**Product:** a two-wheeled, self-balancing toy robot that serves from a tray

**Who and why**
- For children of five and up, who want a robot that brings things to a friend or to the sofa.
- Families already have small rolling robots. This one should look alive: a figure with a head and arms that balances, ducks and stands up again.

**What it does**
- Drives on hard indoor floors at 0.4 m/s or more.
- Carries 330 g on its tray, at any height it can take. The tray takes a bowl with an 80 mm base and comes off without tools.
- Lowers itself by at least 90 mm and rises again, fully loaded, within 2.5 s.
- Keeps its height without using power for it.
- Follows a hand and avoids obstacles.

**Limits**
- Standing height: 300 mm at most. Width: 140 mm at most.
- Mass: 600 g at most, batteries included.

**Must work with**
- AA cells (IEC LR6, 14.5 × 50.5 mm). The compartment opens only with a tool, and a reversed cell does no harm.
- Our existing infrared handset, 38 kHz, from either side.

**Rough use and safety**
- A child will push it down or pull it up by force. Nothing may break.
- No wires within reach.
- EN 71-1 and EN 62115.

**Business**
- 100,000 a year.
- Factory cost: 16 US dollars at most, electronics and packing included.

---

**What the brief asks of the drives**

The robot may weigh 600 g and carries 330 g well ahead of its wheels. Three jobs need power: balancing, driving and lifting. Lifting is the hard one. Torso, arms and payload are about 0.66 kg, and raising them by 100 mm takes 0.66 × 9.81 × 0.10 = 0.65 J. The cost aim calls for few motors, all of one cheap kind. At 100,000 a year, moulds for shells and gears pay off.

**Getting 90 mm of squat from one motor**

A telescopic column needs 90 mm of stroke and some 40 mm of overlap. Folded, it would stand right through the torso, where cells and lift drive belong. Legs with a motor at each hip and each knee would fold well, but need four lift motors.

I choose a four-bar linkage on each side: torso, thigh, shin and a rear link. One shaft drives both hips. The thigh is 78 mm long, the shin 72 mm from knee to axle, the link 76 mm. When the hip turns by 70°, the shin turns the other way by 48° and the axle comes 102 mm closer to the torso, while it shifts only about 25 mm fore and aft. The balance control can follow that.

**A lift that holds, and gives way**

Over 70° (1.22 rad) the work above means 0.53 N m on average, and about 0.8 N m near the crouch. A size 130 motor at 12,500 rpm needs a large reduction. Spur gears alone could let the robot sink when the motor is off, so the first stage is a one-start worm on a 30-tooth wheel. Stages of 48:10, 40:13 and 30:10 follow, 1,329:1 in all. The hips turn at 56°/s free, and the motor stalls at about 2 N m on them.

The worm also blocks a child's push, so something behind it must slip. A clutch on the hip shaft would need three times the spring force with the same dogs. I put it one stage earlier, with eight dogs and a 48 N spring that rises to 54 N as they ride up. It slips at 54 N × tan(40° + 6°) × 6.3 mm × 3 ≈ 1.06 N m on the hips; the rubbing of the sliding gear brings that to about 1.2 N m.

The last gear then sees 1.2 N m / 12 mm = 100 N on its teeth. Hip gear, clutch pinion and idler are therefore glass-filled nylon; the worm wheel and the sliding clutch gear are acetal. The hip shaft is 5 mm hexagon steel. At its 4 mm clip groove the full torque gives 1,200 / (0.196 × 4³) ≈ 96 MPa, or 143 MPa with a dry clutch; the drawn steel yields in shear at about 250 MPa.

**Wheels driven from the shin**

A motor in the torso would need a belt over the knee. I put one motor in each shin, lying across it. Lying along the shin it would make the robot narrower, but would need a right-angle gear, and the width allows the simpler layout.

The reduction is 38:1. Two stages would need wheels of some 62 teeth, 32 mm across. Four stages keep every wheel at 32 teeth, under 17 mm, in a slim row. Three of the gears in each leg are the same piece, so one mould serves six. The row is 45 mm long, which puts the motor beyond the tyre.

The 61 mm wheels run at 327 rpm free, or 1.04 m/s. At 0.08 N m peak each, they can catch a lean of about 0.16 / (0.519 × 9.81 × 0.12) = 0.26 rad, 15° empty, and about 8° with the payload. A slotted disc on each motor pinion gives the control speed and direction.

Each axle runs in two sintered bronze bushes and carries the wheel on a hexagon. The tyre is TPE with a 53 mm bore, stretched on a 54 mm rim, and a ridge keeps it from walking off.

**Where the leg forces go**

Hip and link top must not move against each other. The thighs' hubs turn in the two halves of the lift case, and the back pack, which carries the links' tops, is screwed straight to that case. The torso shells carry only themselves, head, chest, arms and tray. Knees and links turn on greased ABS journals with 0.2 mm of play. In the straight leg the drive runs the thigh against a rib in the shin, which takes up this play.

**Arms and tray**

A driven shoulder could keep the tray level, but adds a motor, a gear train and mass. The arms are fixed. The tray is 110 mm across with a notch for the chest, which leaves 94 mm from front to back. It rests on two ring-shaped hands, and two snap plugs lock it. A smooth bowl, with a friction of 0.2, slides on a flat tray at 0.2 g or 11° of tilt, so a rim 4 mm high holds it at the front and sides. Toward the notch the rim is open, because the chest bulges over the tray there and stops the bowl itself.

**Power, sensing and wires**

Four AA cells give 6 V and lie two by two in the back pack. The plus contacts sit about 0.5 mm behind the bay's wall, so the flat end of a reversed cell doesn't touch them. The door has two tabs and a captive screw.

The main board is screwed to the lift case, so its tilt sensor feels the chassis and not a flexing shell. Infrared lamp and sensors look out of the chin, and a handset receiver looks out of each side of the head. The leg leads enter through an arc slot beside the hip, run down inside the thigh, and pass through the hollow knee journal to the motor cover.

**How the pieces are made**

Shells, arms, legs and wheels are ABS mouldings, windows polycarbonate. Shells and links open sideways, along the robot's axles, so bearings and bosses are formed without slides in most of them. Axles and clutch pin are headed from wire, and the hip shaft is sawn from bar. Motors, worm, bushes, potentiometer, speaker and switch are bought.

**Assembly and service**

Legs, lift, back pack, face and arms are built separately. Lift and pack are screwed together and run to the standing position, which clocks the hexagon for the thighs. The legs go on and are plugged in while the chassis is open. The shells close round it with screws from the right, then come arms, cells and tray. For service, the tray and the right arm come off first, because the forearm hides the lowest shell screw; then the shells open.

**Check against the brief**

- Height: met, about 268 mm over the antennas; the raised tray and its rim must fit in the 32 mm above them. Width: met, 125 mm over the motor covers.
- Mass: met by estimate, 427 g plus 92 g of cells = 519 g.
- Squat: met empty, 102 mm; missed with the full payload, which tips or spills on the way down.
- Rise in 2.5 s: the drive should raise the payload in about 2 s; to be tested, from heights at which the load stays on the tray. The motor's fuse holds 0.5 N m without end, so repeated loaded lifts may trip it; it must be sized for a run of them.
- Height without power: the worm's lead angle is 5.7°, so it holds while friction stays above about 0.1; to be tested with grease and vibration. If it sinks, the worm needs a larger pitch diameter.
- Speed: 0.4 m/s needs 125 of 327 rpm; to be tested under load.
- Payload of 330 g at any height: missed. Standing, the load moves the common centre 330 × 90 / 849 = 35 mm forward, and the robot leans back about 15° to balance it. A load well back on the tray stays if it grips. In a deep crouch the lean is more than twice that, and the load slides back against the chest and tips or spills. This is the price of fixed arms. Before release they must hold the tray over the axle, above the head and clear of the handset receivers' view, and the rim must close where the chest stops the load now. The wheels then catch less than 8° with the higher load; how much less, and the lean left in the crouch, has to be worked out. The model doesn't have these changes yet: its arms still hold the tray in front of the chest, and the rim is open there.
- Bowl with 80 mm base: met if its wall is steep; of the tray's 94 mm, about 86 mm are clear between the rim and the chest, which bulges over the notch. That leaves 6 mm for the bowl's flare up to the bulge, 29 mm above the tray; a bowl that flares more doesn't sit flat inside the rim. This stays open until the tray stands clear of the chest. Tray off without tools: met; the plugs let go at about 15 N.
- Forced legs: to be tested. If the clutch runs dry, it slips only at about 1.8 N m, and the gear teeth take half as much again. When straight legs are pulled, their stops take the force instead; the model shows no stop for the deepest crouch, and it needs one. Teeth, stops and the thighs' hexagon sockets must be calculated for it before release.
- AA cells: nearly met; two by two the thickest need 50.5 × 29 × 29 mm, and the bay has 50.9 × 29.8 × 29.1 mm inside the door's ribs, of which the ribbon under the cells takes 0.12 mm. The ribs must be cut about 0.3 mm deeper. Tool-only door, reversed cell: met.
- Hand following and handset: provided for; range to be tested. Obstacles: not shown for low ones, as the chin's sensors sit about 225 mm up and look some 21° upward. Low ones need a sensor of their own, nearer to the floor.
- No wires within reach: met; the gaps at the hips, where leads pass, are about 3 mm.
- EN 71-1 and EN 62115: to be tested; before that, any finger traps in the folding legs must be designed out.
- Cost: not costed; still to be priced against the 16 dollars. One lift motor for two legs, three equal motors, shared gears and fixed arms serve it.

design.py (build123d, millimetres) builds the pieces and their assembly, and ends with product, the parts list, where each made piece names the folder of its shop programs. Its other words: bodies: what moves as one, the first standing still; joins: how the copies of a body hold; joints: a tree, each at 0 in the pose drawn; stops: copies that meet at the end of a range; loops: pins that close a linkage; couples: gears, screws, belts and cables; rolls: how it runs on the floor; cables: drawn only; order: each copy with the way it comes from, and how far; show: about six seconds of the product at work; along: threaded on before the wire is fixed; carries: the load of its use; yearly: how many are made in a year; spec: the ratings, loads, sizes and flows of such a product; drives: what moves each axis; tools: tool points with their payload; balances: it walks, flies, swims or balances. Part 1 of 4:

FILE: design.py
"""Robo Up: a toy robot that balances on two wheels, squats on four-bar legs and carries a tray."""
import math
from functools import cache

from build123d import *


# Shells and links share the side view as their drawing: X to the rear, Y up, Z outward from the robot's
# middle, which is also the way their moulds open. The left ones are drawn; the right ones are mirrored.
# An outline is a list of corners (x, y, radius), with a fourth number where its rounded edge reaches further in.


def toward(start, length, angle):
    return start[0] + length * math.cos(math.radians(angle)), start[1] + length * math.sin(math.radians(angle))


def laid(origin, angle, points):
    """Points given along and across a line that leaves origin at angle."""
    return [(*toward(toward(origin, p[0], angle), p[1], angle + 90), *p[2:]) for p in points]


def rect(x0, x1, y0, y1, r=0.4):
    return [(x0, y0, r), (x1, y0, r), (x1, y1, r), (x0, y1, r)]


def both(half):
    """An outline from its half at +x."""
    return half + [(-p[0], *p[1:]) for p in reversed(half) if p[0]]


# ---- Axes, in the side view with straight legs
AXLE, KNEE, HIP = (0, 30), (25, 98), (14, 175)
LINK_TOP, LINK_LOW = (39, 192), (34, 116.3)
SHOULDER, ELBOW, WRIST, HAND = (2, 215), (-16.4, 174.4), (-41, 153.5), (-55.8, 161.3)
LEAN = 5  # forward about the axle, as it balances: the tray is then level
SQUAT = 70  # the hips' travel, from the shin's stop against the thigh

# ---- Mouldings
DRAFT, RIB_DRAFT, SHUT_OFF = 1, 0.6, 3  # the last for edges along which cavity and core shut on each other
WALL, FILLET = 1.5, 0.7  # the fillet lies in the inside corners between walls
PLAY = 0.2  # of moulded journals, which are greased
TIGHT, RIB_TIGHT = 0.03, 0.1  # of pins and bushes, which lie captive between two floors; of pegs that bear on six lines
PINION_TIGHT, BRASS_TIGHT, TYRE_STRETCH = 0.06, 0.01, 1
PILOT, PASSAGE, HEAD_ROOM, BOSS = 1.6, 2.2, 4.3, 4.2  # for 2 mm thread-forming screws
PEG, CEMENT = 2, 0.05  # the play of what is cemented in
FLOAT = 0.5  # one peg of a piece sits in a round hole; the next has this much room along a slot, and any others all round
ORIGIN = (0, 0)

# ---- Bought units
MOTOR_D, MOTOR_FLATS, MOTOR_BODY, MOTOR_CAP, MOTOR_TABS = 20.1, 15.1, 25, 5, 3  # size 130
MOTOR_SHAFT, MOTOR_SHAFT_L, MOTOR_BOSS, MOTOR_BOSS_H, MOTOR_TAB_R = 2, 9, 6.1, 1.6, 6.6
CELL_D, CELL_L = 14.3, 50.3  # IEC LR6 (AA)
SPEAKER_D, SPEAKER_H, SPEAKER_RIM, SPEAKER_RIM_H, SPEAKER_TRAY, SPEAKER_FLOOR, SPEAKER_CUP, SPEAKER_VENT = 28, 5, 2, 0.6, 2.6, 22, 13.5, 2.2
SWITCH_L, SWITCH_W, SWITCH_H, SWITCH_TRAVEL, SWITCH_PITCH = 12.7, 6.9, 8, 4, 4.7
POT_D, POT_H, POT_EAR = 15, 3.5, 10.8
CAPACITOR_D, CAPACITOR_L, CAPACITOR_LEAD = 2.3, 3.8, 0.4
CLUTCH_CLIP, HIP_CLIP = (2.3, 6, 0.6), (4, 9, 0.7)  # DIN 6799: groove, outside, thickness
CLUTCH_WASHER = (3.2, 6, 0.5)  # ISO 7092

# ---- Wheel drive: a motor across the shin and four spur stages in a row, 38 to 1
FINE = 0.5  # module
MOTOR_TEETH, STAGE_WHEEL, STAGE_PINION = 10, 32, 14
SHIFT, THINNING = 0.3, 0.1  # in modules: pinions are shifted out and wheels in
TRAIN_ANGLE = 61.5
STAGE_SPAN = FINE * (STAGE_WHEEL + STAGE_PINION) / 2
MOTOR_SPAN = 3 * STAGE_SPAN + FINE * (MOTOR_TEETH + STAGE_WHEEL) / 2
MOTOR = toward(AXLE, MOTOR_SPAN, TRAIN_ANGLE)
STAGES = [toward(AXLE, k * STAGE_SPAN, TRAIN_ANGLE) for k in (3, 2, 1)]
STAGE_FACE, STAGE_STEP = 2.4, 2.9
STAGE_LENGTH = 2 * STAGE_STEP - 0.1
LEVELS = [21.6 + k * STAGE_STEP for k in range(4)]  # each stage's inner face
PIN, PIN_LENGTH, PIN_STARTS, PIN_PLAY = 2, 12, (18.8, 21.5, 24), 0.12  # pressed in the outer shin, with play in the inner one
MOTOR_FACE = 30
DISC_D, DISC_Z, DISC_SLOTS, DISC_TRACK = 14, 20.2, 8, 5
AXLE_D, AXLE_TIP_D, AXLE_HEX = 4, 3, 3.4
AXLE_THREAD, SHAFT_THREAD = (2, 1.6, 5.2, 6.5), (2.5, 2.05, 7.5, 9)  # M2 and M2.5: size, tap drill, tapped and drilled depth
AXLE_START, AXLE_SHOULDER, AXLE_END = 19.4, 23.4, 48
AXLE_COLLAR = (5.4, 33, 33.8)  # across, from, to
INNER_BUSH, OUTER_BUSH = (3, 6, 19.2), (4, 8, 34)  # bore, outside, place
BUSH_LENGTH = 4

# ---- Wheel
TYRE_IN, TYRE_WIDTH, TYRE_R, TYRE_RIBS, TREAD = 36.5, 12, 30, 150, 0.5
RIM_R, RIM_BORE_R, DOME, WHEEL_WALL = 27, 25.6, 4.8, 1.8
TYRE_FITTED_R = math.sqrt(TYRE_R**2 + RIM_R**2 - (RIM_R - TYRE_STRETCH / 2) ** 2)  # the tyre is drawn as moulded, and grows on its rim
RIDGE_H, RIDGE_LAND = 0.8, 1.2  # round the middle of the rim, in a groove of the tyre
RIDGE_Z = ((TYRE_WIDTH - RIDGE_LAND) / 2, (TYRE_WIDTH + RIDGE_LAND) / 2)  # the wheel's mould parts at the second
HUB_START, WHEEL_SEAT = 39.5, 50
WHEEL_RING_R, WHEEL_ARC_R, WHEEL_NOTCH_R = 14.2, 21, 24.3

# ---- Shin
SEAM, CASE_OUT, CHEEK_RIM, CHEEK_OUT = 28.5, 35.5, 43, 49.3
CHEEK_IN, CASE_IN, BULGE_IN, NUB_IN = 24, 19.6, 15, 10
GUARD_R, BACK_DISC_R, BACK_DISC_Z = TYRE_FITTED_R + 0.9, 24, CASE_OUT - 1.3
GUARD_RELIEF_AT, GUARD_RELIEF_R = toward(AXLE, -10, 68), 40  # a cone that leans the two ends of the mudguard
CHEEK_TOP = [(33.5, 80, 8), (29.5, 89, 3), (47.5, 103.5, 15), (43.5, 125, 14.5), (21, 126.8, 18), (3, 104.5, 60), (-5.8, 90.5, 25), (-5, 69, 25)]
OUTER_CHEEK = CHEEK_TOP + [(-11, 51, 1), (24, 44, 1), (34.5, 66, 12)]
INNER_CHEEK = CHEEK_TOP + [(-8.8, 58.5, 2, 2), (-4, 50.5, 1, 2), (20, 54, 1), (32, 68, 8)]
CHEEK_EYE, CHEEK_PIP = (29.8, 110.7), (44.6, 109.5)
TRIANGLE = [(-3.6, 63, 0.6), (3, 63, 0.6), (-0.4, 70, 0.6)]
CHEEK_RIB = [(15.6, 88, 0.2), (15.6, 93, 4), (13.2, 99, 5), (19, 107.5, 5), (15.4, 119, 0.2), (16.4, 119.3, 0.2), (20.1, 107.3, 6), (14.3, 98.9, 4), (16.6, 93.2, 5), (16.6, 88, 0.2)]
CROSS_WALL = [(28, 81, 0.6), (32.6, 79.5, 0.6), (29.7, 86.2, 2), (29.7, 89.4, 0.6), (28, 89.4, 0.6)]
GEAR_CASE = laid(AXLE, TRAIN_ANGLE, [(-13.4, -13.4, 13), (-13.4, 13.4, 13), (21, 14.2, 30), (39, 11.9, 20), (59.7, 11.9, 11.5), (60.3, -12.2, 10), (44, -13.6, 20), (30, -15.6, 6), (18, -13.2, 15)])
GEAR_ROOM = laid(AXLE, TRAIN_ANGLE, [(-11.7, -11.7, 11.3), (-11.7, 11.7, 11.3), (21, 12.4, 28), (31, 11.1, 1.5), (29.4, -13.4, 1.5), (18, -11.5, 16)])
BULGE = laid(AXLE, TRAIN_ANGLE, [(20, -12.8, 3, 5), (24, 13.2, 5, 5), (39, 11.4, 20), (59.2, 11.4, 11), (59.8, -11.7, 9.5), (44, -13.1, 20), (30, -15, 6)])
NUB = laid(AXLE, TRAIN_ANGLE, rect(49.5, 59.2, -7.6, 3.6, 3.5))
WELL = laid(AXLE, TRAIN_ANGLE, rect(32.6, 57, -10.4, 10.4, 9.4))
SHIN_SCREWS = [toward(AXLE, 12, TRAIN_ANGLE + a) for a in (55, -55)]
CORNER_CORE, FOOT_SCREW, ENCODER_POST, ENCODER_WAY, VENT = laid(AXLE, TRAIN_ANGLE, [(33.8, 9.3), (33.2, -10.8), (54.4, 0), (54.2, 4.2), (38, -4.6)])
COVER_SCREWS = [(16.8, 86.3), FOOT_SCREW]
SCREW_WEB = laid(COVER_SCREWS[0], 108, [(-7, -3.25, 0.4), (3.25, -3.25, 3.2), (3.25, 3.25, 3.2), (-7, 3.25, 0.4)])
ENCODER_Z, THIN_BOARD = 17.2, 1
KNEE_BOSS, OUTER_STUB, INNER_STUB, STUB_BORE = 10.8, (7.6, 43.5), (6.4, 22.7), 4.8  # the thigh's stubs, across and end
KNEE_STOP = rect(27.9, 31.2, LINK_LOW[1] - 1.5, LINK_LOW[1] + 1.5)
LOW_PIN_D, TOP_PIN_D, TOP_PIN_END, TOP_PIN_TIP = 5.8, 7, 41.1, 4.6  # the rear link's pins
SHIN_SEAT = 24.6  # under the heads of the gear case screws

# ---- Motor cover
DRUM_D, DRUM_OUT, BAR_OUT, NECK_OUT = 26.6, 59.5, 62.5, 56.5
BAR = laid(MOTOR, 90, both([(2, 12.6, 1), (4.7, 8.5, 3), (5, -1.5, 5), (2.8, -6.5, 3), (2.5, -12.6, 1.2)]))
NECK, NECK_BLOCK = rect(19.8, 27.4, 79, 96, 1), rect(13.8, 21, 79.5, 89.7, 2)
FOOT = [(20.3, 59, 1), (22.3, 51, 1.5), (27.8, 50.8, 1.5), (28.8, 60, 1)]
FOOT_LEDGE = 0.6  # of the shin's seat round the foot

# ---- Thigh and rear link
THIGH_IN, THIGH_OUT, THIGH_WALL, LINER = 28.9, 36, 1.4, 1.3
THIGH = [(3, 186, 10.9), (3.2, 155, 80), (7.8, 128, 1.5), (13, 125.6, 3), (17.6, 118.5, 8), (17.5, 90.5, 7.4), (32.7, 90.5, 7.4), (32.4, 101, 6), (27.8, 110, 8), (27.9, 125, 40), (30.8, 151, 30), (24, 186, 10.4)]
THIGH_FACET = [(27, 177.5, 0.5), (14.5, 167, 1), (14.1, 163, 1), (20, 152.2, 1), (34, 151.5, 0.5)]
THIGH_PEGS, HUB_RIBS = [(13, 160), (18, 136)], ((135, 10.2), (200, 11), (266, 14))  # ribs: angle, length
LINER_RIM, LINER_RIM_H, LINER_RIM_TOP = 1.1, 2.6, 150
LINER_FLAT = 183.6  # behind the hip barrel, it keeps the gate's vestige off the thigh's wall
LEAD_GRIP, LEAD_BUNDLE, SLEEVE = (23.3, 143), 2.4, (2.2, 5.5, 4)  # where ribs and a sleeve grip the leads
HUB_D, HUB_IN, SHAFT_HEX, SHAFT_END, HIP_SEAT = 9, 21, 5, 31.4, 33
LEAD_R, LEAD_ANGLE = 7.6, 79  # where the leg's leads pass the hip
LINK_IN, LINK_PLATE, LINK_OUT, EYE_D, EYE_OUT, EYE_SEAT = 37.3, 40.5, 42.7, 13.6, 45.3, 42.6
LINK = [(33.4, 195, 2), (28.7, 184, 8), (27.2, 172.6, 20), (28, 161, 20), (30.2, 151.5, 8), (28.6, 134, 30), (28.9, 111.2, 5), (39.1, 111.2, 5), (39.1, 122, 3), (40, 126, 1), (40, 190, 1)]
LINK_WINDOW = [(33.3, 176, 0.6), (31.4, 165, 3), (34, 154.4, 2), (36.3, 152, 0.4), (36.3, 176, 0.4)]
LINK_DENT = [(30, 183.5, 0.6), (31.8, 185.2, 0.6), (34.8, 179.5, 0.6), (33, 178.2, 0.6)]
LINK_POCKETS = [[(33.9 + s * 2.7, z - 4.6, 0.5), (33.9 + s * 2.7, z + 4.6, 0.5), (33.9 - s * 2.7, z, 0.5)] for s, z in ((1, 127.5), (-1, 133.8), (1, 140.1), (-1, 146.4))]
LINK_RODS = [(rect(35.6, 42.9, 175.8, 190), LINK_OUT), (rect(36.1, 41.7, 146, 179), LINK_OUT - 0.7), (rect(35.2, 42.6, 125, 149), LINK_OUT)]

# ---- Lift drive: worm, three spur stages and a slip clutch, 1329 to 1
WORM_WHEEL, WORM_PITCH_D, WORM_TURNS, WORM_START = 30, 5, 7, 2
LIFT_STAGES = [(FINE, 10, 48), (0.6, 13, 40), (0.8, 10, 30)]  # module, pinion, wheel
LIFT_SPANS = [m * (a + b) / 2 for m, a, b in LIFT_STAGES]
LIFT_ANGLES = (88, 190, 140)  # from each wheel to its pinion
CLUTCH = toward(HIP, LIFT_SPANS[2], LIFT_ANGLES[2])
IDLER = toward(CLUTCH, LIFT_SPANS[1], LIFT_ANGLES[1])
WORM_GEAR = toward(IDLER, LIFT_SPANS[0], LIFT_ANGLES[0])
LIFT_MOTOR = (WORM_GEAR[0] + (FINE * WORM_WHEEL + WORM_PITCH_D) / 2, WORM_GEAR[1] + 9.3)  # the middle of its front face
HIP_GEAR_Z, CLUTCH_Z, IDLER_Z, WORM_GEAR_Z = (-20.5, -12.5), (-20.4, -12.2, -10.4, -9.7, -6.1), (-9.9, -4.9, -2.1), (-5.2, -1.5, 1.5)
DOGS, DOG_R, DOG_FLANK = 8, (5.2, 7.4), 50  # the flanks' angle to the axis
CLUTCH_PIN, CLUTCH_PIN_LENGTH, CLUTCH_PIN_START, CLUTCH_COLLAR = 3, 36, -25, (5, 0.8)
LIFT_PIN_LENGTH, LIFT_PIN_STARTS = 16, (-9, -13)
SPRING_D, SPRING_WIRE, SPRING_LENGTH, SPRING_FREE, SPRING_COILS = 6.4, 1, 11.4, 16.6, 7  # 48 N, and 54 N with the dogs tip on tip
SPRING_SEAT = CLUTCH_Z[4] - 0.8
CLUTCH_CLIP_Z = SPRING_SEAT + SPRING_LENGTH + CLUTCH_WASHER[2]
CLUTCH_GROOVE = (CLUTCH_CLIP_Z - 0.1, CLUTCH_CLIP_Z + CLUTCH_CLIP[2])
HIP_GROOVE, SHAFT_CHAMFER = (HIP_GEAR_Z[1], HIP_GEAR_Z[1] + 0.8), 0.4
LIFT_CASE = [(-28.5, 167.5, 14.3), (6, 169.5, 2), (19, 176, 2), (17.6, 193, 8), (8.4, 200, 3), (8.4, 232.9, 2), (-15.2, 232.9, 2), (-15.2, 207.6, 2), (-22.7, 206.9, 9), (-28.5, 190, 14)]
LIFT_LEFT, LIFT_RIGHT, LIFT_WALL, BARREL_D, BARREL_END, CLUTCH_WELL, CLUTCH_END = 9.3, 12, 1.4, 29, 28.4, 20.4, 23
IDLER_HUB = 8.6  # wider than the boss that it runs against, so that its gate lies free
LIFT_SCREWS = [(-17.6, 210), (-9, 166.2), (9.5, 234), (19.2, 192.4)]
# The back pack is screwed to the lift case, so that hip and link top stand on one frame and the shells carry only arms and tray
PACK_LUG, LUG_D, LUG_END, LUG_SCREW, LUG_PILOT = (24.8, 192.4), 6.2, 27.4, 2.6, 2.1
TOP_LUG, TOP_LUG_END, TOP_EAR = LIFT_SCREWS[2], 15, 2
LEFT_MOUNTS, RIGHT_MOUNTS, MOUNT_D, MOUNT_END = [(-20, 175), (-8, 174.5)], [(-20, 175), (-4, 225)], 3.5, 26
BOARD_POSTS, MAIN_BOARD_Z, BOARD = [(-19, 197), (4, 227.5)], 21, 1.6
POT_Z, POT_ANGLE = 15.5, 300

# ---- Torso
TORSO_OUT, TORSO_WALL, HEAD_OUT, BELLY_OUT, PACK_OPENING = 36, 2, 23, 24, 30.7
TORSO = [(-13.5, 243.8, 24, 12), (-30.5, 226.5, 45, 7), (-38, 201, 45, 5), (-32.8, 177, 20, 5), (-21.5, 160, 8, 4.5), (2.6, 158.7, 1.2, 1.4), (2.6, 164.6, 1.5, 1.4), (-1.2, 169, 12, 1.4),
         (-1.2, 181, 10, 1.4), (9, 188.2, 12, 1.4), (29, 186.3, 5, 2.6), (33, 195.5, 9, 2.6), (28.6, 204, 3, 2.4), (31.8, 241.3, 6, 4.5), (10, 242.8, 60, 12)]
HEAD = [(-12, 232, 1), (-2, 268.4, 1), (20, 259.3, 30), (35.4, 242.8, 1.2, 2), (27, 233, 1, 2)]
BELLY = [(-34.5, 160.6, 5.3), (-34.5, 171, 5), (-28.5, 177.5, 1), (-17, 177.5, 1), (-17, 160.4, 1)]
POCKETS = [[(-18, 227.8, 2.5), (-5, 226.7, 2.5), (-9, 214, 2), (-23.3, 212.8, 2.5), (-21.6, 221.4, 8)], [(-25.2, 210.2, 2.5), (-14, 210.4, 2), (-16, 199.5, 2), (-28.2, 198.6, 2.5), (-27.5, 205.2, 8)],
           [(-27.3, 195, 2.5), (-16, 196.6, 2), (-16, 184, 2), (-24.8, 183, 2), (-27, 188.9, 8)], [(12.3, 230.6, 2.5), (26, 229, 2.5), (25, 212.4, 2.5), (9, 212.5, 2), (8.5, 221, 4)],
           [(9, 208.8, 2), (23.8, 209.6, 2.5), (23.3, 200.2, 3), (18.3, 196.6, 3), (7, 202.4, 2)]]
POCKET_DEPTH = 1.4
HIP_PLATE = [(0.6, 192.6, 1), (6.9, 196.5, 1), (14.9, 192.9, 1), (15.5, 190.8, 0.6), (6.5, 188.6, 4), (-1.2, 183.2, 0.6)]
HIP_SCALE = [(16.5, 191.3, 1), (26.2, 197.8, 3), (28.4, 202, 0.6), (28.6, 195, 5), (22.8, 189.3, 4), (18, 189.4, 1)]
BELLY_LINES, BELLY_STEP = (162.6, 167.7, 171.2), rect(-36, -33.6, 164.8, 173)
HEAD_SCREW, BELLY_SCREW, PACK_SCREW = (6.5, 254), (-29, 166), (23.3, 222)
SCREW_TUBE_D, SCREW_TUBE_END, PACK_SEAT = 6.8, 14, 34.1
CHEST_PEGS, PACK_PEG, SHELL_PEG = [(-28.3, 204), (-24, 219)], (22, 204), 3
SHOULDER_KEY, SHOULDER_FLOOR, SHOULDER_SEAT = 8, 32.5, 34
ANTENNA_X, ANTENNA_AT, ANTENNA_STEM, ANTENNA_FLOOR, ROOF_SLOPE = 15, (27.3, 251.3), 3, 246, -47

# ---- Chest and back pack are drawn from the front: X across, Y up, Z forward
CHEST_CENTRE, CHEST_R, CHEST_CROWN = (201, -14.3), 54, 104
PANEL_WALL, STRIP_SINK, FRAME_SINK, FRAME_BACK = 1.8, 1.2, 3, 4.6
CHEST_FRAME = both([(28.7, 178.2, 0.6), (29.7, 200, 60), (29.5, 229, 18), (23, 242.2, 0.6), (20.6, 242.2, 0.6), (21.4, 223.4, 9)])
CHEST_PANEL = both([(0, 173, 70), (24.6, 178.3, 1), (25.5, 200, 60), (25.4, 229.5, 14), (21.8, 237.4, 0.5), (20.4, 237.4, 0.5), (20.4, 224.6, 8.5)])
CHEST_OPENING = both([(0, 172, 70), (24.8, 177.4, 1), (28.9, 178, 0.4), (29.9, 200, 60), (29.7, 229.1, 18), (23.2, 242.3, 1), (23.1, 252, 1)])
CHEST_DENT = [(20.1, 206.7, 0.8), (27, 203.4, 0.5), (27, 221, 0.5), (20.1, 217.6, 0.8)]
CHEST_SLOT = laid((20.6, 184), 130, rect(-2.2, 2.2, -0.6, 0.6))
CHEST_SCREW, CHEST_SEAT, EAR_IN, EAR_OUT, EAR_HOLE = (18.6, 201), 30.5, 26.4, 28.4, SHELL_PEG + 0.35
SPEAKER_AT, SPEAKER_SEAT = (0, 201), 33
PACK, PACK_RIM, PACK_BACK = rect(-30.5, 30.5, 186.6, 237.6, 3), -28, -45.8
PACK_SLOPE, PACK_SPINE = ((237.6, -31.4), (231.6, -45.8)), rect(-16, 16, 220, 237.5, 2)
PACK_GROOVES, PACK_GROOVE = (210.5, 217, 223.7), 3.5
PACK_SIDE, PACK_SEAM, PACK_RIBS, SPINE_SLOTS = 30.45, 203, (21.5, 24, 26.5), (-9, 0, 9)
CELL_ROWS, CELL_DEPTHS = (207.1, 221.6), (-20.8, -35.3)
BAY_X, BAY_Y, BAY_FLOOR, DOOR_IN = 25.4, (199.5, 229.2), -13.5, -44.3
SLOT_X, CONTACT_X, CONTACT_LIP = (26.6, 27.7), 27.25, 1.4
CONTACT_W, CONTACT_T, CONTACT_HALF, CONTACT_R, TAG_W, TAG_L = 9.8, 0.3, 12.3, 0.6, 3, 6
TONGUE_W, TONGUE_GAP, TONGUE_ROOT, TONGUE_RISE, TONGUE_ANGLE, TONGUE_TIP = 2.4, 0.7, 5.2, 2.3, 22, 1.6
TONGUE_SLOT, TONGUE_HEIGHT, CONTACT_HOLE, TAG_HOLE = 4.5, 1.1, 1.5, -4.4
LONG_ROOT, LONG_ARM, LONG_BARB, LONG_TAG = BAY_FLOOR + CELL_DEPTHS[1] - CELL_DEPTHS[0], 3, -8.6, (-8, -6)  # the outer cells' contacts, whose tags pass beside the inner ones
LONG_TAG_L = BAY_FLOOR - LONG_ROOT + TAG_L
RIBBON_W, RIBBON_T, RIBBON_SLOT = 8, 0.12, 227.8
TONGUE_GIVE = 0.1  # under the cell spring's force
CELL_PLUS = CONTACT_X - TONGUE_HEIGHT + TONGUE_GIVE  # behind the bay's wall, where a reversed cell can't reach
CELL_SPRING_D, CELL_SPRING_WIRE, CELL_SPRING_FREE, CELL_SPRING_COILS = 6.4, 0.45, 7, 2  # 3 to 4.3 N on cells of 49.2 to 50.5
CELL_SPRING_LENGTH = CELL_PLUS + CONTACT_X - CONTACT_T - CELL_L
DOOR_SCREW, DOOR_TABS, DOOR_TAB, SWITCH_AT = (0, 194.2), (-10, 10), 5, (-14.5, 192.8)
DOOR_SEAT, DOOR_CUP, DOOR_CUP_D = -44.1, -42.9, 6.6  # under the sunk screw; the cup round its head

# ---- The head is drawn square to the face: X across, Y up the face, Z out of it
HEAD_ORIGIN, HEAD_TILT = (-2, 247.3), 26
FACE = [(-20.2, 12.7, 3), (20.2, 12.7, 3), (20.2, -32.2, 8.5), (-20.2, -32.2, 8.5)]
FACE_CENTRE, FACE_R, FACE_CROWN, CHIN_TOP = (-12.5, -57.5), 75, 200, -23.8
WINDOW_SKIRT, MASK_BACK = 3.2, 4.7
EYE, EYE_R, EYE_HOLE_R, EYE_END = (8.7, -7.2), 7.9, 3.5, 9.9
EYE_WEDGE = [(0.7, -9, 0.3), (4.3, -9, 0.3), (4.1, -16, 0.3), (0.9, -12.4, 0.3)]
CHIN_HOLES = [(x, -27.4) for x in (-6.7, 0, 6.7)]
LAMP_WELL_X, LAMP_WELL_TOP, LIGHT_WALL = 2.7, -25.7, 1.3  # round the infrared lamp behind the middle hole
WINDOW_PEGS = [(s * x, y) for x, y in ((14.8, 9.8), (17.2, -20.6)) for s in (1, -1)]
DIFFUSER_PEGS, DIFFUSER_Z = [EYE, (-EYE[0], EYE[1])], 9.6
FACE_PEG, SIDE_PEG = 1.6, 1.8  # the holes for the pegs of window and diffuser, and of the side windows
FACE_SCREWS, FACE_BOARD_Z = [(-12, -22.6), (12, -22.6)], 6.5
CAP, CAP_FRONT, CAP_PEGS = rect(-23, 23, -6, 19, 4.5), 11.2, [(-9, 15), (9, 15)]
CAP_BOTTOM = 9.4  # at the front; the cap's ends lean back from there by the shut-off angle
SIDE_WINDOW = [(9.3, 0.2, 0.6), (9.3, 11, 2.2), (-9.5, 11, 1.2), (-3.2, 0.2, 0.6)]  # up the face, out of it
SIDE_WINDOW_X, SIDE_PEGS, SIDE_EYE = (20.25, 24), [(5.4, 4), (-3.4, 7.4)], (0, 3.3)
SIDE_EYE_D, RECEIVER_X = 4.6, 12.8  # a remote receiver on the face board's back looks out through each side window, whose dye passes infrared

# ---- Arm, hand and tray
ARM_IN, UPPER_RIM, UPPER_OUT, ELBOW_OUT, FORE_RIM, FORE_OUT = 37, 39.5, 51.3, 46.4, 40.4, 52.7
UPPER_ARM = [(-22.3, 178, 1), (-20.2, 205, 28), (-9.5, 222, 25), (4, 229.3, 10.5), (16.2, 215.5, 10.5), (8.5, 204.5, 12), (-2.2, 196.5, 16), (-5.6, 178, 1)]
# The covers' ends at both cuffs lean by the shut-off angle
CUFF = laid((-13, 187.8), -LEAN, rect(-14, 14, -0.9, 0.9, 0.2))
ABOVE_CUFF = laid((-13, 187.8), -LEAN, rect(-18, 18, -16, 1.1, 0.2))
UPPER_NOTCH, UPPER_STEP = rect(-20, -1, 221.3, 232), laid((-13, 187.8), -LEAN, rect(-4.6, 5.4, 0, 3.4))
ELBOW_BLOCK, ELBOW_D = [(-20.6, 188.5, 0.4), (-4.9, 187, 0.4), (-5.3, 174, 0.4), (-24, 174, 0.4), (-27, 178.5, 0.6), (-21.4, 183.5, 3)], 22.8
FORE_ANGLE, FORE_LENGTH, WRIST_CUFF = 212, 22.7, 4
FOREARM = laid(ELBOW, FORE_ANGLE, [(-10, -10, 9.9), (9, -10, 30), (23, -7.5, 20), (34, -7.4, 1), (34, 7.4, 1), (23, 7.6, 20), (7, 10, 30), (-10, 10, 9.9)])
FORE_FLAT = ELBOW[0] + 9.4  # inside the elbow's ring, it keeps the gate's vestige clear
PAST_WRIST = laid(ELBOW, FORE_ANGLE, rect(FORE_LENGTH, 44, -14, 14, 0.2))
WRIST_TAB = laid(ELBOW, FORE_ANGLE, [(FORE_LENGTH + WRIST_CUFF + 0.15, -5.4, 0.4), (37, -5.4, 0.4), (37, 3, 0.4), (FORE_LENGTH + WRIST_CUFF + 0.15, 4.6, 0.4)])
WRIST_PEG, WRIST_PEG_D, WRIST_PEG_L = laid(ELBOW, FORE_ANGLE, [(29.4, -1.6)])[0], 2.6, 2.6  # with the screw it takes the tray's moment
UPPER_PEGS, FORE_SCREWS, ARM_SEAT = [(-12, 196), (-8, 210), (8, 215)], [ELBOW, toward(ELBOW, 14, FORE_ANGLE)], 39
HAND_IN, WRIST_SPLIT, HAND_OUT, HAND_OPENING = 38.3, 43, 48.2, 12.6
HAND_RING = laid(HAND, -LEAN, [(-7.2, -12.3, 1.5), (10.8, -12.3, 6), (10.8, 12.3, 6), (-7.2, 12.3, 1.5), (-10.8, 8.6, 1.5), (-10.8, -8.6, 1.5)])
TRAY_R, TRAY_THICK, TRAY_AHEAD, TRAY_ABOVE = 55, 2.2, 22, 16.4  # its top's middle, from the hands' middle
TRAY_NOTCH, TRAY_NOTCH_R, TRAY_RINGS, TRAY_HOLE = 39, 110, (29, 45), 6.5
TRAY_RIM, TRAY_RIM_R, TRAY_RIM_WALL, TRAY_RIM_END = 4, 53.4, 1.8, 38  # height, outside, wall, and where it ends short of the chest
TRAY_HOLES = [toward(ORIGIN, TRAY_RINGS[0], a) for a in range(0, 360, 60)] + [toward(ORIGIN, TRAY_RINGS[1], a) for a in (0, 180, 240, 300)]
BRACKET_IN, BRACKET_OUT, BRACKET_HOLE, PLUG_GRIP, PLUG_BARB = 34.6, 38.1, 11.2, 9.5, 0.5

# ---- Boards
MAIN_BOARD_AT = (-8, 211.5)
MAIN_BOARD = [(-17, -20, 1), (16.5, -20, 1), (16.5, 20, 1), (-9, 20, 1), (-12.5, 16, 1), (-12.5, 4, 1), (-17, -0.5, 1)]
MAIN_HOLES = [(y - MAIN_BOARD_AT[0], z - MAIN_BOARD_AT[1]) for y, z in BOARD_POSTS]
FACE_BOARD = both([(11, -30.2, 1), (17.8, -23.5, 1), (17.8, 4, 1)])
ENCODER_HALF = 7.5
ENCODER_BOARD = [(-6, -ENCODER_HALF, 1), (6.5, -ENCODER_HALF, 1), (12, -2.5, 1), (12, 2.5, 1), (6.5, ENCODER_HALF, 1), (-6, ENCODER_HALF, 1)]
ENCODER_HOLE = (math.dist(MOTOR, ENCODER_POST), 0)
ENCODER_GUIDES = [rect(-5, -1.5, *sorted((s * ENCODER_HALF, s * (ENCODER_HALF + WALL)))) for s in (1, -1)]  # at their roots: their draft is the board's play
# sockets on the main board: middle, direction of the row, ways
SOCKETS = {"left leg": ((-2.2, -17), 0, 6), "right leg": ((7.4, 10.6), 0, 6), "potentiometer": ((13.6, -11.5), 90, 3), "speaker": ((-14, -6.5), 90, 2), "face": ((-9.4, 9), 90, 9), "lift": ((6.2, 16.4), 90, 2)}
SOCKET_PITCH, SOCKET_TOP, BATTERY_SOCKET, BATTERY_PITCH = 1.25, 4, (-1.6, 12.6), 2
LEG_SOCKET, LEG_PLUG, SOCKET_ASIDE = (9.25, 3.2, 4.2), (8.25, 2.2, 3), 0.45  # Molex PicoBlade, six ways
PLUG_TOP = LEG_SOCKET[2] + 1
FACE_PADS, ENCODER_PADS = (0, 1.6), (7.4, 4.9)
MOTOR_WIRE, BATTERY_WIRE, SIGNAL_CABLE, FACE_CABLE = 0.9, 1.3, 1.2, 0.9  # the last is a ribbon


# ---- Features that all mouldings are built from
def bends(outline):
    """For each corner: the directions in and out, and the angle that it turns by."""
    ways = [(Vector(*b[:2]) - Vector(*a[:2])).normalized() for a, b in zip(outline, outline[1:] + outline[:1])]
    return [(a, b, math.atan2(a.cross(b).Z, a.dot(b))) for a, b in zip(ways[-1:] + ways, ways)]


def fitted(outline):
    """The outline with radii that its sides have room for."""
    need = [p[2] * math.tan(abs(turn) / 2) for p, (_, _, turn) in zip(outline, bends(outline))]
    share = [min(1, (math.dist(outline[k - 1][:2], p[:2]) - 0.1) / (need[k - 1] + need[k])) for k, p in enumerate(outline)]
    return [(*p[:2], p[2] * min(a, b), *p[3:]) for p, a, b in zip(outline, share, share[1:] + share[:1])]


def inset(outline, by):
    """The outline moved inward by one size, or by one for each corner."""
    outline = fitted(outline)
    steps = by if isinstance(by, list) else [by] * len(outline)
    hand, out = math.copysign(1, sum(turn for _, _, turn in bends(outline))), []
    for p, (a, b, turn), step in zip(outline, bends(outline), steps):
        move = Vector(0, 0, hand).cross((a + b).normalized()) * step / math.cos(turn / 2)
        out.append((p[0] + move.X, p[1] + move.Y, max(p[2] - step * math.copysign(1, turn * hand), min(p[2], 0.3)), *p[3:]))
    return out


def contour(outline, z):
    """The outline as lines and arcs at the height z."""
    outline, arcs = fitted(outline), []
    for p, (a, b, turn) in zip(outline, bends(outline)):
        corner, leg = Vector(p[0], p[1], z), p[2] * math.tan(abs(turn) / 2)
        arcs.append((corner - a * leg, corner + (b - a).normalized() * p[2] * (1 / math.cos(turn / 2) - 1), corner + b * leg))
    return Wire([e for arc, after in zip(arcs, arcs[1:] + arcs[:1]) for e in (Edge.make_three_point_arc(*arc), Edge.make_line(arc[2], after[0]))])


def pad(outline, z0, z1, edge=0, rise=0, wall=0, draft=DRAFT):
    """A drafted extrusion from z0 to z1, its far edge rounded over edge and rise. With wall: the room inside it."""
    way, slope = math.copysign(1, z1 - z0), math.tan(math.radians(draft))
    rise = max((rise or edge) - wall, 0.4) if edge else 0
    reach = [max((p[3] if len(p) > 3 else edge) - wall, 0.4) for p in outline]
    height = abs(z1 - z0) - wall - rise
    start = -0.5 if wall else 0
    wires = [contour(inset(outline, wall + h * slope), z0 + way * h) for h in (start, height)]
    if not edge:
        return Solid.make_loft(wires, ruled=True)
    turns = [math.radians(t) for t in (5, 22, 39, 56, 73, 88)]
    rows = [((math.cos(turns[0]) - math.cos(t)) / (math.cos(turns[0]) - math.cos(turns[-1])), (math.sin(t) - math.sin(turns[0])) / (math.sin(turns[-1]) - math.sin(turns[0]))) for t in turns[1:]]
    crown = [wires[1]] + [contour(inset(outline, [wall + height * slope + r * f for r in reach]), z0 + way * (height + rise * g)) for f, g in rows]
    faces = [f for part in (Solid.make_loft(wires, ruled=True), Solid.make_loft(crown)) for f in part.faces()]
    return Solid(Shell([f for f in faces if abs(f.center().Z - z0 - way * height) > 1e-4])).fix()


def shut_off(outline, tip, root):
    """The room for a core that shuts on the other half of the mould: the outline holds at its tip, and it widens toward its root."""
    return pad(outline, tip, root, draft=-SHUT_OFF)


def prism(outline, z0, z1):
    return Solid.extrude(Face(contour(outline, z0)), (0, 0, z1 - z0))


def turned(profile, at=ORIGIN):
    """A solid of revolution about Z from (radius, z) corners; a third number rounds the corner."""
    face = Face(Wire.make_polygon([(p[0], 0, p[1]) for p in profile]))
    for p in profile:
        if len(p) > 2:
            face = face.fillet_2d(p[2], [face.vertices().sort_by_distance((p[0], 0, p[1]))[0]])
    return Pos(*at) * Solid.revolve(face, 360, Axis.Z)


def post(at, d, z0, z1, edge=0, draft=RIB_DRAFT):
    """A round boss or cored hole, d across at z0 and narrower at z1."""
    tip = d / 2 - abs(z1 - z0) * math.tan(math.radians(draft))
    return turned([(0, z0), (d / 2, z0), (tip, z1, edge) if edge else (tip, z1), (0, z1)], at)


def hole(at, d, z0, z1, lead=0, draft=0):
    """A parallel hole or peg. lead: a lead-in at the hole's mouth z0, or, if negative, on the peg's tip z1."""
    r, step = d / 2, math.copysign(abs(lead), z1 - z0)
    end = r - (abs(z1 - z0) - abs(lead)) * math.tan(math.radians(draft))
    side = [(r + lead, z0), (r, z0 + step), (end, z1)] if lead > 0 else [(r, z0), (end, z1 - step), (end + lead, z1)] if lead else [(r, z0), (end, z1)]
    return turned([(0, z0), *side, (0, z1)], at)


def cored(at, d, z0, z1, lead=0.2):
    """The same with draft, for deep ones."""
    return hole(at, d, z0, z1, lead, RIB_DRAFT)


def peg_holes(pegs, d, z0, z1):
    """A round hole places the first peg, a slot that points at it takes the second, and the others have room."""
    first, second, *others = pegs
    with BuildSketch(Plane.XY.offset(z0), mode=Mode.PRIVATE) as slot:
        with Locations(second):
            SlotOverall(d + FLOAT, d, rotation=math.degrees(math.atan2(first[1] - second[1], first[0] - second[0])))
    return [hole(first, d, z0, z1), Solid.extrude(slot.sketch.face(), (0, 0, z1 - z0)), *[hole(at, d + FLOAT, z0, z1) for at in others]]


def blended(body, *others):
    """The solids as one, with a fillet where they meet."""
    for other in others:
        whole = (body + other).solid()
        body = whole.fillet(FILLET, new_edges(body, other, combined=whole))
    return body


def lead_in(at, d, z, way):
    """A 45 degree cone, d across, in the mouth of a hexagon socket."""
    return post(at, d, z, z + way * d / 6, draft=45)


def bush_seat(outside, z0, z1):
    return [hole(AXLE, outside - TIGHT, z0, z1), post(AXLE, outside + 0.4, z0, z0 + math.copysign(1.2, z1 - z0), draft=10)]


def tapped_hole(thread, z, way):
    size, pilot, tapped, drilled = thread
    return [hole(ORIGIN, size, z, z + way * tapped), hole(ORIGIN, pilot, z, z + way * drilled)]


def groove(clip, z0, z1):
    return turned([(clip[0] / 2, z0), (clip[1] / 2, z0), (clip[1] / 2, z1), (clip[0] / 2, z1)])


def hexagon(flats, z0, z1, at=ORIGIN, draft=0):
    """flats holds at z1; with draft it is wider at z0."""
    sizes = ((flats + 2 * abs(z1 - z0) * math.tan(math.radians(draft)), z0), (flats, z1))
    return Solid.make_loft([Wire.make_polygon([(*toward(at, size / math.sqrt(3), 60 * k), z) for k in range(6)]) for size, z in sizes], ruled=True)


def join(*features):
    add(list(features), clean=False)


def cut(*features):
    add(list(features), mode=Mode.SUBTRACT, clean=False)


def other_hand(piece):
    with BuildPart() as right:
        join(piece.mirror(Plane.XY))
    return right.part


# ---- Gears
def teeth(module, count, z0, z1, shift=0):
    """Involute teeth, 20 degrees, the first on +X."""
    pitch = module * count / 2
    base, root, tip = pitch * math.cos(math.radians(20)), pitch - module * (1.25 - shift), pitch + module * (1 + shift - 0.15 * (shift > 0))

    def half(r):
        roll = math.acos(min(base / r, 1))
        thick = (math.pi / 2 + 2 * shift * math.tan(math.radians(20)) - THINNING) / count
        return math.degrees(thick + math.tan(math.radians(20)) - math.radians(20) - math.tan(roll) + roll)

    radii, edges = (root, (max(base, root) + pitch + module * shift) / 2 + 0.2 * module, tip), []
    for k in range(count):
        up, down = ([(*toward(ORIGIN, r, 360 * k / count + s * half(r)), z0) for r in radii] for s in (-1, 1))
        after = (*toward(ORIGIN, root, 360 * (k + 1) / count - half(root)), z0)
        edges += [Edge.make_three_point_arc(*up), Edge.make_line(up[2], down[2]), Edge.make_three_point_arc(*down[::-1]), Edge.make_line(down[0], after)]
    return Solid.extrude(Face(Wire(edges)), (0, 0, z1 - z0))


def make_encoder_pinion():
    top = LEVELS[0] + STAGE_FACE + 0.2 - DISC_Z
    with BuildPart() as pinion:
        join(hole(ORIGIN, DISC_D, 0, 1), teeth(FINE, MOTOR_TEETH, 1, top, SHIFT))
        with BuildSketch():
            with PolarLocations(DISC_TRACK, DISC_SLOTS):
                Rectangle(2.2, 1.9)
        extrude(amount=1, mode=Mode.SUBTRACT)
        cut(hole(ORIGIN, MOTOR_SHAFT - PINION_TIGHT, top, MOTOR_FACE - MOTOR_SHAFT_L - DISC_Z, 0.3))  # the shaft's end is its stop
    return pinion.part


def make_stage_gear():
    with BuildPart() as gear:
        join(teeth(FINE, STAGE_WHEEL, 0, STAGE_FACE, -SHIFT), teeth(FINE, STAGE_PINION, STAGE_FACE, STAGE_LENGTH, SHIFT))
        cut(hole(ORIGIN, PIN + 0.1, 0, STAGE_LENGTH, 0.3))
    return gear.part


def make_axle_gear():
    width = AXLE_COLLAR[1] - LEVELS[3]
    with BuildPart() as gear:
        join(teeth(FINE, STAGE_WHEEL, 0, width, -SHIFT))
        cut(hole(ORIGIN, AXLE_D - 0.1, width, 0, 0.3))
    return gear.part


def make_axle():
    """Its gear is pressed over a knurl up to the collar; the wheel goes on the hexagon."""
    shoulder, seat, thrust, hub, end = (z - AXLE_START for z in (AXLE_SHOULDER, *AXLE_COLLAR[1:], HUB_START, AXLE_END))
    tip, body = AXLE_TIP_D / 2 - 0.02, AXLE_D / 2 - 0.02
    with BuildPart() as axle:
        join(turned([(0, 0), (tip - 0.3, 0), (tip, 0.3), (tip, shoulder), (body, shoulder + 0.3), (body, hub), (0, hub)]), hole(ORIGIN, AXLE_COLLAR[0], seat, thrust), hexagon(AXLE_HEX, hub, end))
        cut(*tapped_hole(AXLE_THREAD, end, -1))
    return axle.part


# ---- Wheel; Z = 0 is the tyre's inner face
def dome(sink=0):
    radius = (RIM_R**2 + DOME**2) / (2 * DOME)
    return Pos(0, 0, TYRE_WIDTH + DOME - radius) * Rot(0, 90, 0) * Solid.make_sphere(radius - sink)


def sector(r0, r1, a0, a1, z0, z1):
    face = Face(Wire.make_polygon([(r0, 0, z0), (r1, 0, z0), (r1, 0, z1), (r0, 0, z1)]))
    return Rot(0, 0, a0) * Solid.revolve(face, a1 - a0, Axis.Z)


def ridge(r):
    """On a seat of radius r: a drafted land between flanks of 45 degrees."""
    (z0, z1), crest, flank = RIDGE_Z, r + RIDGE_H, RIDGE_H + 0.5
    low = crest - RIDGE_LAND * math.tan(math.radians(DRAFT))
    return turned([(low - flank, z0 - flank), (low, z0), (crest, z1), (crest - flank, z1 + flank)])

def make_wheel():
    hub, end, seat, top = HUB_START - TYRE_IN, AXLE_END - TYRE_IN, WHEEL_SEAT - TYRE_IN, TYRE_WIDTH + DOME
    room = (post(ORIGIN, 2 * RIM_BORE_R, 0.5, top) & dome(WHEEL_WALL)).solid() - post(ORIGIN, 9.4, top - 1, hub)
    with BuildPart() as wheel:
        join(post(ORIGIN, 2 * RIM_R, RIDGE_Z[1], 0.5, draft=DRAFT), ridge(RIM_R), post(ORIGIN, 2 * RIM_R, TYRE_WIDTH, RIDGE_Z[1], draft=-RIB_DRAFT), hole(ORIGIN, 2 * RIM_R, TYRE_WIDTH, top) & dome())
        cut(room.fillet(WHEEL_WALL / 2, [e for e in room.edges() if e.is_closed and e.center().Z > hub + 1]))  # rim and hub run into the dome with a radius
        join(*[pad(laid(ORIGIN, a, rect(4, RIM_BORE_R + 0.3, -0.55, 0.55, 0.2)), top, 8, draft=RIB_DRAFT) & dome(1) for a in (25, 145, 265)])
        cut(hexagon(AXLE_HEX + 0.02, hub, end, draft=RIB_DRAFT), lead_in(ORIGIN, AXLE_HEX + 1.4, hub, 1), hole(ORIGIN, PASSAGE, end, top), post(ORIGIN, 6.4, top, seat))
        with BuildSketch(Plane.XY.offset(TYRE_WIDTH - 1)) as grooves:
            Circle(WHEEL_RING_R + 0.5)
            Circle(WHEEL_RING_R - 0.5, mode=Mode.SUBTRACT)
            with PolarLocations((WHEEL_RING_R + WHEEL_NOTCH_R) / 2 + 0.2, 3, start_angle=25):
                Rectangle(WHEEL_NOTCH_R - WHEEL_RING_R, 1)
            for a in (85, 205, 325):
                SlotArc(Edge.make_circle(WHEEL_ARC_R, start_angle=a - 22, end_angle=a + 22), 2)
        cut(*[Solid.extrude(face, (0, 0, DOME + 2)) - dome(0.5) for face in grooves.sketch.faces()])
        cut(*[sector(WHEEL_NOTCH_R, RIM_R + 1, a - 17, a + 17, TYRE_WIDTH, top) - dome(0.8) for a in (25, 145, 265)])
    return wheel.part


def make_wheel_ring():
    r = RIM_BORE_R - 2 * CEMENT
    with BuildPart() as ring:
        join(turned([(r - 2.8, 0.5), (r, 0.5), (r - 0.06, 6), (r - 0.3, 6.5), (r - 1.1, 6.5), (r - 1.2, 1.7), (r - 2.8, 1.7)]))
        cut(*[sector(r - 3, r - 1.4, a, a + 14, 0, 2) for a in range(0, 360, 45)])
    return ring.part


def make_tyre():
    step = 360 / TYRE_RIBS
    rib = ((TYRE_R - TREAD, -0.38), (TYRE_R, -0.2), (TYRE_R, 0.2), (TYRE_R - TREAD, 0.38))
    with BuildPart() as tyre:
        join(Solid.extrude(Face(Wire.make_polygon([toward(ORIGIN, r, step * (k + f)) for k in range(TYRE_RIBS) for r, f in rib])), (0, 0, TYRE_WIDTH)))
        cut(post(ORIGIN, 2 * RIM_R - TYRE_STRETCH, TYRE_WIDTH, 0), ridge(RIM_R - TYRE_STRETCH / 2))
    return tyre.part


# ---- Shin
def wheel_room(wall=0):
    return post(AXLE, 2 * (GUARD_R + wall), CASE_OUT - wall, CASE_OUT + 19 + wall, draft=-DRAFT)


def guard_relief():
    return post(GUARD_RELIEF_AT, 2 * GUARD_RELIEF_R, CASE_OUT, CASE_OUT + 19, draft=-SHUT_OFF)


@cache
def outer_cheek(wall=0):
    return pad(OUTER_CHEEK, CHEEK_RIM, CHEEK_OUT, 4.5, 4.5, wall)


def motor_well(grow=0, edge=0):
    return pad(inset(WELL, -grow), CHEEK_OUT + 1, MOTOR_FACE - grow, edge, draft=RIB_DRAFT)


def cover_seat():
    """Where the cheek's edge rounds away under the motor cover, it walls in the motor's well and the head of the foot's screw."""
    return post(MOTOR, DRUM_D, CHEEK_OUT, CHEEK_RIM + 1, draft=-RIB_DRAFT) + pad(inset(FOOT, -FOOT_LEDGE), CHEEK_OUT, CHEEK_RIM + 1, draft=-DRAFT)


def shin_bosses(root):
    """For the gear case's screws, each tied to the wall."""
    return [post(at, BOSS + 0.1, root, SEAM) + pad(laid(at, TRAIN_ANGLE + a, rect(0, 2.9, -1.7, 1.7)), root, SEAM, draft=RIB_DRAFT) for at, a in zip(SHIN_SCREWS, (90, -90))]


@cache
def make_left_outer_shin():
    roof = CHEEK_OUT - WALL
    with BuildPart() as shin:
        join(outer_cheek(), post(CHEEK_PIP, 4.6, CHEEK_RIM, CHEEK_RIM + 3.6, 1.2))
        cut(outer_cheek(WALL) - wheel_room(WALL))
        join(pad(OUTER_CHEEK, CHEEK_RIM, CASE_OUT + 0.6) & wheel_room(WALL))  # mudguard
        join(pad(GEAR_CASE, CHEEK_RIM + 1, SEAM, draft=RIB_DRAFT), pad(GEAR_CASE, CHEEK_RIM + 1, CHEEK_OUT, draft=-RIB_DRAFT) & outer_cheek(0.6))
        join(cover_seat() - outer_cheek(0.6))
        join(post(CHEEK_EYE, 19, CHEEK_OUT - 0.5, CHEEK_OUT + 0.45, draft=45))
        join(pad(CROSS_WALL, roof + 0.5, SEAM, draft=RIB_DRAFT) & (outer_cheek(0.6) + prism(OUTER_CHEEK, SEAM, CHEEK_RIM)))
        join(pad(CHEEK_RIB, roof + 0.5, CHEEK_RIM + 0.4, draft=RIB_DRAFT) & outer_cheek(0.6), pad(SCREW_WEB, roof + 0.5, CHEEK_RIM + 0.2, draft=RIB_DRAFT))
        cut(wheel_room())
        cut(guard_relief())
        join(hole(AXLE, 2 * BACK_DISC_R, BACK_DISC_Z, CASE_OUT))
        fillet([e for e in shin.edges().filter_by_position(Axis.Z, BACK_DISC_Z - 0.01, BACK_DISC_Z + 0.01) if math.dist(AXLE, tuple(e @ 0.5)[:2]) < BACK_DISC_R - 0.1], FILLET)
        cut(pad(GEAR_ROOM, SEAM, CASE_OUT - WALL, FILLET, draft=RIB_DRAFT), motor_well(edge=FILLET), post(CORNER_CORE, 2.7, SEAM, roof), post(FOOT_SCREW, HEAD_ROOM + 0.3, SEAM, roof))
        cut(pad(TRIANGLE, CHEEK_OUT + 0.5, CHEEK_RIM + 1) - outer_cheek(0.5), post(KNEE, 14.2, CHEEK_OUT + 1, CHEEK_OUT), post(COVER_SCREWS[0], HEAD_ROOM, CHEEK_RIM, roof))
        # motor seat, gear pins and axle bush
        ribs = [rect(MOTOR_SPAN + s * (MOTOR_FLATS / 2 + 0.05), MOTOR_SPAN + s * 12.6, b - 0.6, b + 0.6, 0.2) for s, b in ((1, -2), (-1, 5.3), (-1, -5.3))]
        join(*[pad(laid(AXLE, TRAIN_ANGLE, rib), MOTOR_FACE - 0.3, MOTOR_FACE + 12, draft=RIB_DRAFT) & motor_well(0.5) for rib in ribs])
        join(post(STAGES[0], 4.8, MOTOR_FACE - 0.3, MOTOR_FACE + 2.4), post(STAGES[2], 4.8, CASE_OUT - 0.3, CASE_OUT + 2), post(AXLE, OUTER_BUSH[1] + 2.8, CASE_OUT - 0.3, HUB_START - 0.4))
        join(*[post(at, BOSS + 0.2, z, level + STAGE_LENGTH + 0.2) for at, z, level in zip(STAGES, (SEAM + 0.3, CASE_OUT - 1, CASE_OUT - 1), LEVELS)])
        join(post(ENCODER_POST, BOSS, SEAM + 0.3, ENCODER_Z + THIN_BOARD), *shin_bosses(CASE_OUT - 1))
        cut(*[hole(at, PIN - TIGHT, level + STAGE_LENGTH + 0.2, z + PIN_LENGTH, 0.3) for at, level, z in zip(STAGES, LEVELS, PIN_STARTS)])
        cut(*bush_seat(OUTER_BUSH[1], OUTER_BUSH[2], OUTER_BUSH[2] + BUSH_LENGTH), hole(AXLE, AXLE_D + 1, CASE_OUT, HUB_START))
        cut(hole(MOTOR, MOTOR_BOSS + 0.1, MOTOR_FACE, SEAM, 0.3), hole(ENCODER_WAY, 2.6, SEAM, MOTOR_FACE + FILLET), cored(ENCODER_POST, PILOT, ENCODER_Z + THIN_BOARD, ENCODER_Z + 7))
        cut(*[cored(at, PILOT, SEAM, CASE_OUT - 1) for at in SHIN_SCREWS], *[hole(at, PASSAGE, roof - 1, CHEEK_OUT + 1) for at in COVER_SCREWS])
        # two guides keep the encoder board from turning about its screw
        join(*[pad(laid(MOTOR, TRAIN_ANGLE, guide), SEAM + 0.3, ENCODER_Z - 0.1, 0.4, draft=RIB_DRAFT) for guide in ENCODER_GUIDES])
        # the knee's outer bearing and the rear link's pin
        join(post(KNEE, KNEE_BOSS, roof + 0.5, THIGH_OUT + PLAY), post(LINK_LOW, LOW_PIN_D + 2.2, roof + 0.5, LINK_OUT + 0.1), cored(LINK_LOW, LOW_PIN_D, LINK_OUT + 0.2, LINK_IN - 0.2, -0.4))
        cut(cored(KNEE, OUTER_STUB[0] + PLAY, THIGH_OUT + PLAY, OUTER_STUB[1] + 0.3, 0.4), post(KNEE, SLEEVE[1] - 0.1, CHEEK_OUT + 1, OUTER_STUB[1]), cored(LINK_LOW, PILOT, LINK_IN - 0.2, roof))
    return shin.part


@cache
def inner_shin_skin(wall=0):
    """Cheek, gear case, bulge and nub."""
    return [pad(INNER_CHEEK, SEAM, CHEEK_IN, 3.6, 3.6, wall), pad(inset(GEAR_CASE, 0.16), SEAM, CASE_IN, 2.6, 2.6, wall),
            pad(BULGE, CASE_IN + 3.5, BULGE_IN, 3.6, 4.2, wall), pad(NUB, BULGE_IN + 5, NUB_IN, 2.2, 2.2, wall)]


@cache
def make_left_inner_shin():
    wall = WALL - 0.1
    (cheek, *cases), (cheek_room, *rooms) = inner_shin_skin(), inner_shin_skin(wall)
    floors = (BULGE_IN + 1, CASE_IN + 1, CASE_IN + 1)
    with BuildPart() as shin:
        join(cheek, post((29.2, 85.6), 5.7, SEAM, 20.6, 1))
        cut(cheek_room)
        join(pad(CROSS_WALL, CHEEK_IN + 1, SEAM, draft=RIB_DRAFT) & inner_shin_skin(0.45)[0])
        for case in cases:
            join(case)
        join(post(KNEE, 9.4, CHEEK_IN + 0.5, 21, 1), post(CHEEK_EYE, 17, CHEEK_IN + 0.5, CHEEK_IN - 0.4, draft=45))
        join(post(AXLE, 11, CASE_IN + 0.5, 18.4, 0.6), post(AXLE, 5.4, CASE_IN, 17.5, 0.6))
        for room in rooms:
            cut(room)
        cut(pad(TRIANGLE, CHEEK_IN - 0.5, SEAM - 1) - inner_shin_skin(0.45)[0] - cases[0], prism(laid(VENT, TRAIN_ANGLE + 15, rect(-3, 3, -0.7, 0.7, 0.6)), BULGE_IN - 1, BULGE_IN + 2))
        # gear pins, axle bush and screws
        join(*[post(at, BOSS + 0.2, z, level - 0.2) for at, z, level in zip(STAGES, floors, LEVELS)], post(AXLE, INNER_BUSH[1] + 2.8, CASE_IN + 1, INNER_BUSH[2] + BUSH_LENGTH))
        join(post(STAGES[1], BOSS + 0.35, BULGE_IN + 1, CASE_IN + 1) & cases[1])
        join(*[post(at, HEAD_ROOM + 2.4, CASE_IN + 1, SHIN_SEAT + 1.3) & cases[0] for at in SHIN_SCREWS], *shin_bosses(SHIN_SEAT + 0.8))
        cut(*[hole(at, PIN + PIN_PLAY, level - 0.2, z - 0.3, 0.3) for at, level, z in zip(STAGES, LEVELS, PIN_STARTS)], *bush_seat(INNER_BUSH[1], INNER_BUSH[2] + BUSH_LENGTH, INNER_BUSH[2]))
        cut(*[post(at, HEAD_ROOM + 0.1, CASE_IN - 1, SHIN_SEAT) for at in SHIN_SCREWS], *[cored(at, PASSAGE + 0.1, SEAM, SHIN_SEAT) for at in SHIN_SCREWS])
        # the knee's inner bearing, the sleeve that holds the link on its pin, and the stop of the straight leg
        join(post(KNEE, KNEE_BOSS, CHEEK_IN + 1, THIGH_IN - PLAY), post(LINK_LOW, LOW_PIN_D + 2, CHEEK_IN + 1, LINK_IN - 0.2), pad(KNEE_STOP, CHEEK_IN + 1, THIGH_OUT - 2, draft=RIB_DRAFT))
        cut(cored(KNEE, INNER_STUB[0] + PLAY, THIGH_IN - PLAY, INNER_STUB[1] - 0.3, 0.4), post(LINK_LOW, HEAD_ROOM + 0.3, CHEEK_IN - 1, LINK_IN - 1.7), hole(LINK_LOW, PASSAGE, SEAM, LINK_IN))
    return shin.part


@cache
def make_left_motor_cover():
    wall = 1.3
    with BuildPart() as cover:
        join(post(MOTOR, DRUM_D, CHEEK_OUT, DRUM_OUT, 1.2, DRAFT), pad(BAR, DRUM_OUT - 2.2, BAR_OUT, 1))
        join(pad(NECK, CHEEK_OUT, NECK_OUT, 1), pad(NECK_BLOCK, CHEEK_OUT, NECK_OUT - 1.2, 1), pad(FOOT, CHEEK_OUT, NECK_OUT - 0.8, 0.8))
        join(post(KNEE, 13.6, CHEEK_OUT, 53.3, 0.8, DRAFT), post(KNEE, 9.4, 53, 57.7, 0.8, DRAFT))
        cut(post(MOTOR, DRUM_D - 2 * wall, CHEEK_OUT, DRUM_OUT - wall, 0.5, DRAFT), pad(inset(BAR, wall + 0.2), DRUM_OUT - 2.2, BAR_OUT - wall))
        cut(pad(inset(NECK, wall), CHEEK_OUT, NECK_OUT - wall), pad(rect(22.4, 26, 92, KNEE[1]), CHEEK_OUT, NECK_OUT - wall), post(KNEE, 11, CHEEK_OUT, 52), post(KNEE, 6.8, 51, 56.4), post(KNEE, 6, 58, 57.4))
        join(*[post(toward(MOTOR, 6, a), 2.2, DRUM_OUT - 1, MOTOR_FACE + MOTOR_BODY) for a in (90, 270)])  # they hold the motor down
        cut(*[cored(at, PILOT, CHEEK_OUT, CHEEK_OUT + 5) for at in COVER_SCREWS])
    return cover.part


# ---- Thigh and rear link
@cache
def thigh_skin(wall=0):
    return pad(THIGH, THIGH_IN, THIGH_OUT, 3, 3, wall)


@cache
def make_left_thigh():
    roof = THIGH_OUT - 1
    with BuildPart() as thigh:
        join(thigh_skin())
        cut(thigh_skin(THIGH_WALL), pad(THIGH_FACET, THIGH_OUT + 1, THIGH_OUT - 0.35, draft=30))
        join(post(HIP, HUB_D + 0.15, roof, HUB_IN, 0.4), *[post(at, BOSS + 0.2, roof, THIGH_IN + LINER) for at in THIGH_PEGS])
        ribs = [*[laid(HIP, a, rect(4, r, -0.5, 0.5, 0.2)) for a, r in HUB_RIBS], *[laid(LEAD_GRIP, a, rect(LEAD_BUNDLE / 2, LEAD_BUNDLE / 2 + 1, -2, 2)) for a in (0, 180)]]
        join(*[pad(rib, roof, THIGH_IN + LINER + 0.1, draft=RIB_DRAFT) & thigh_skin(THIGH_WALL / 2) for rib in ribs])
        join(cored(KNEE, OUTER_STUB[0], THIGH_OUT - 0.2, OUTER_STUB[1], -0.4))  # the leads pass through it
        cut(hexagon(SHAFT_HEX + 0.02, HUB_IN, SHAFT_END, HIP, RIB_DRAFT), lead_in(HIP, SHAFT_HEX + 1.7, HUB_IN, 1), hole(HIP, 2.8, SEAM, THIGH_OUT), post(HIP, 5.5, THIGH_OUT + 1, HIP_SEAT))
        cut(cored(KNEE, STUB_BORE, THIGH_OUT - THIGH_WALL, OUTER_STUB[1], 0.6), *[cored(at, PEG, THIGH_IN + LINER, roof - 0.6) for at in THIGH_PEGS])
    return thigh.part
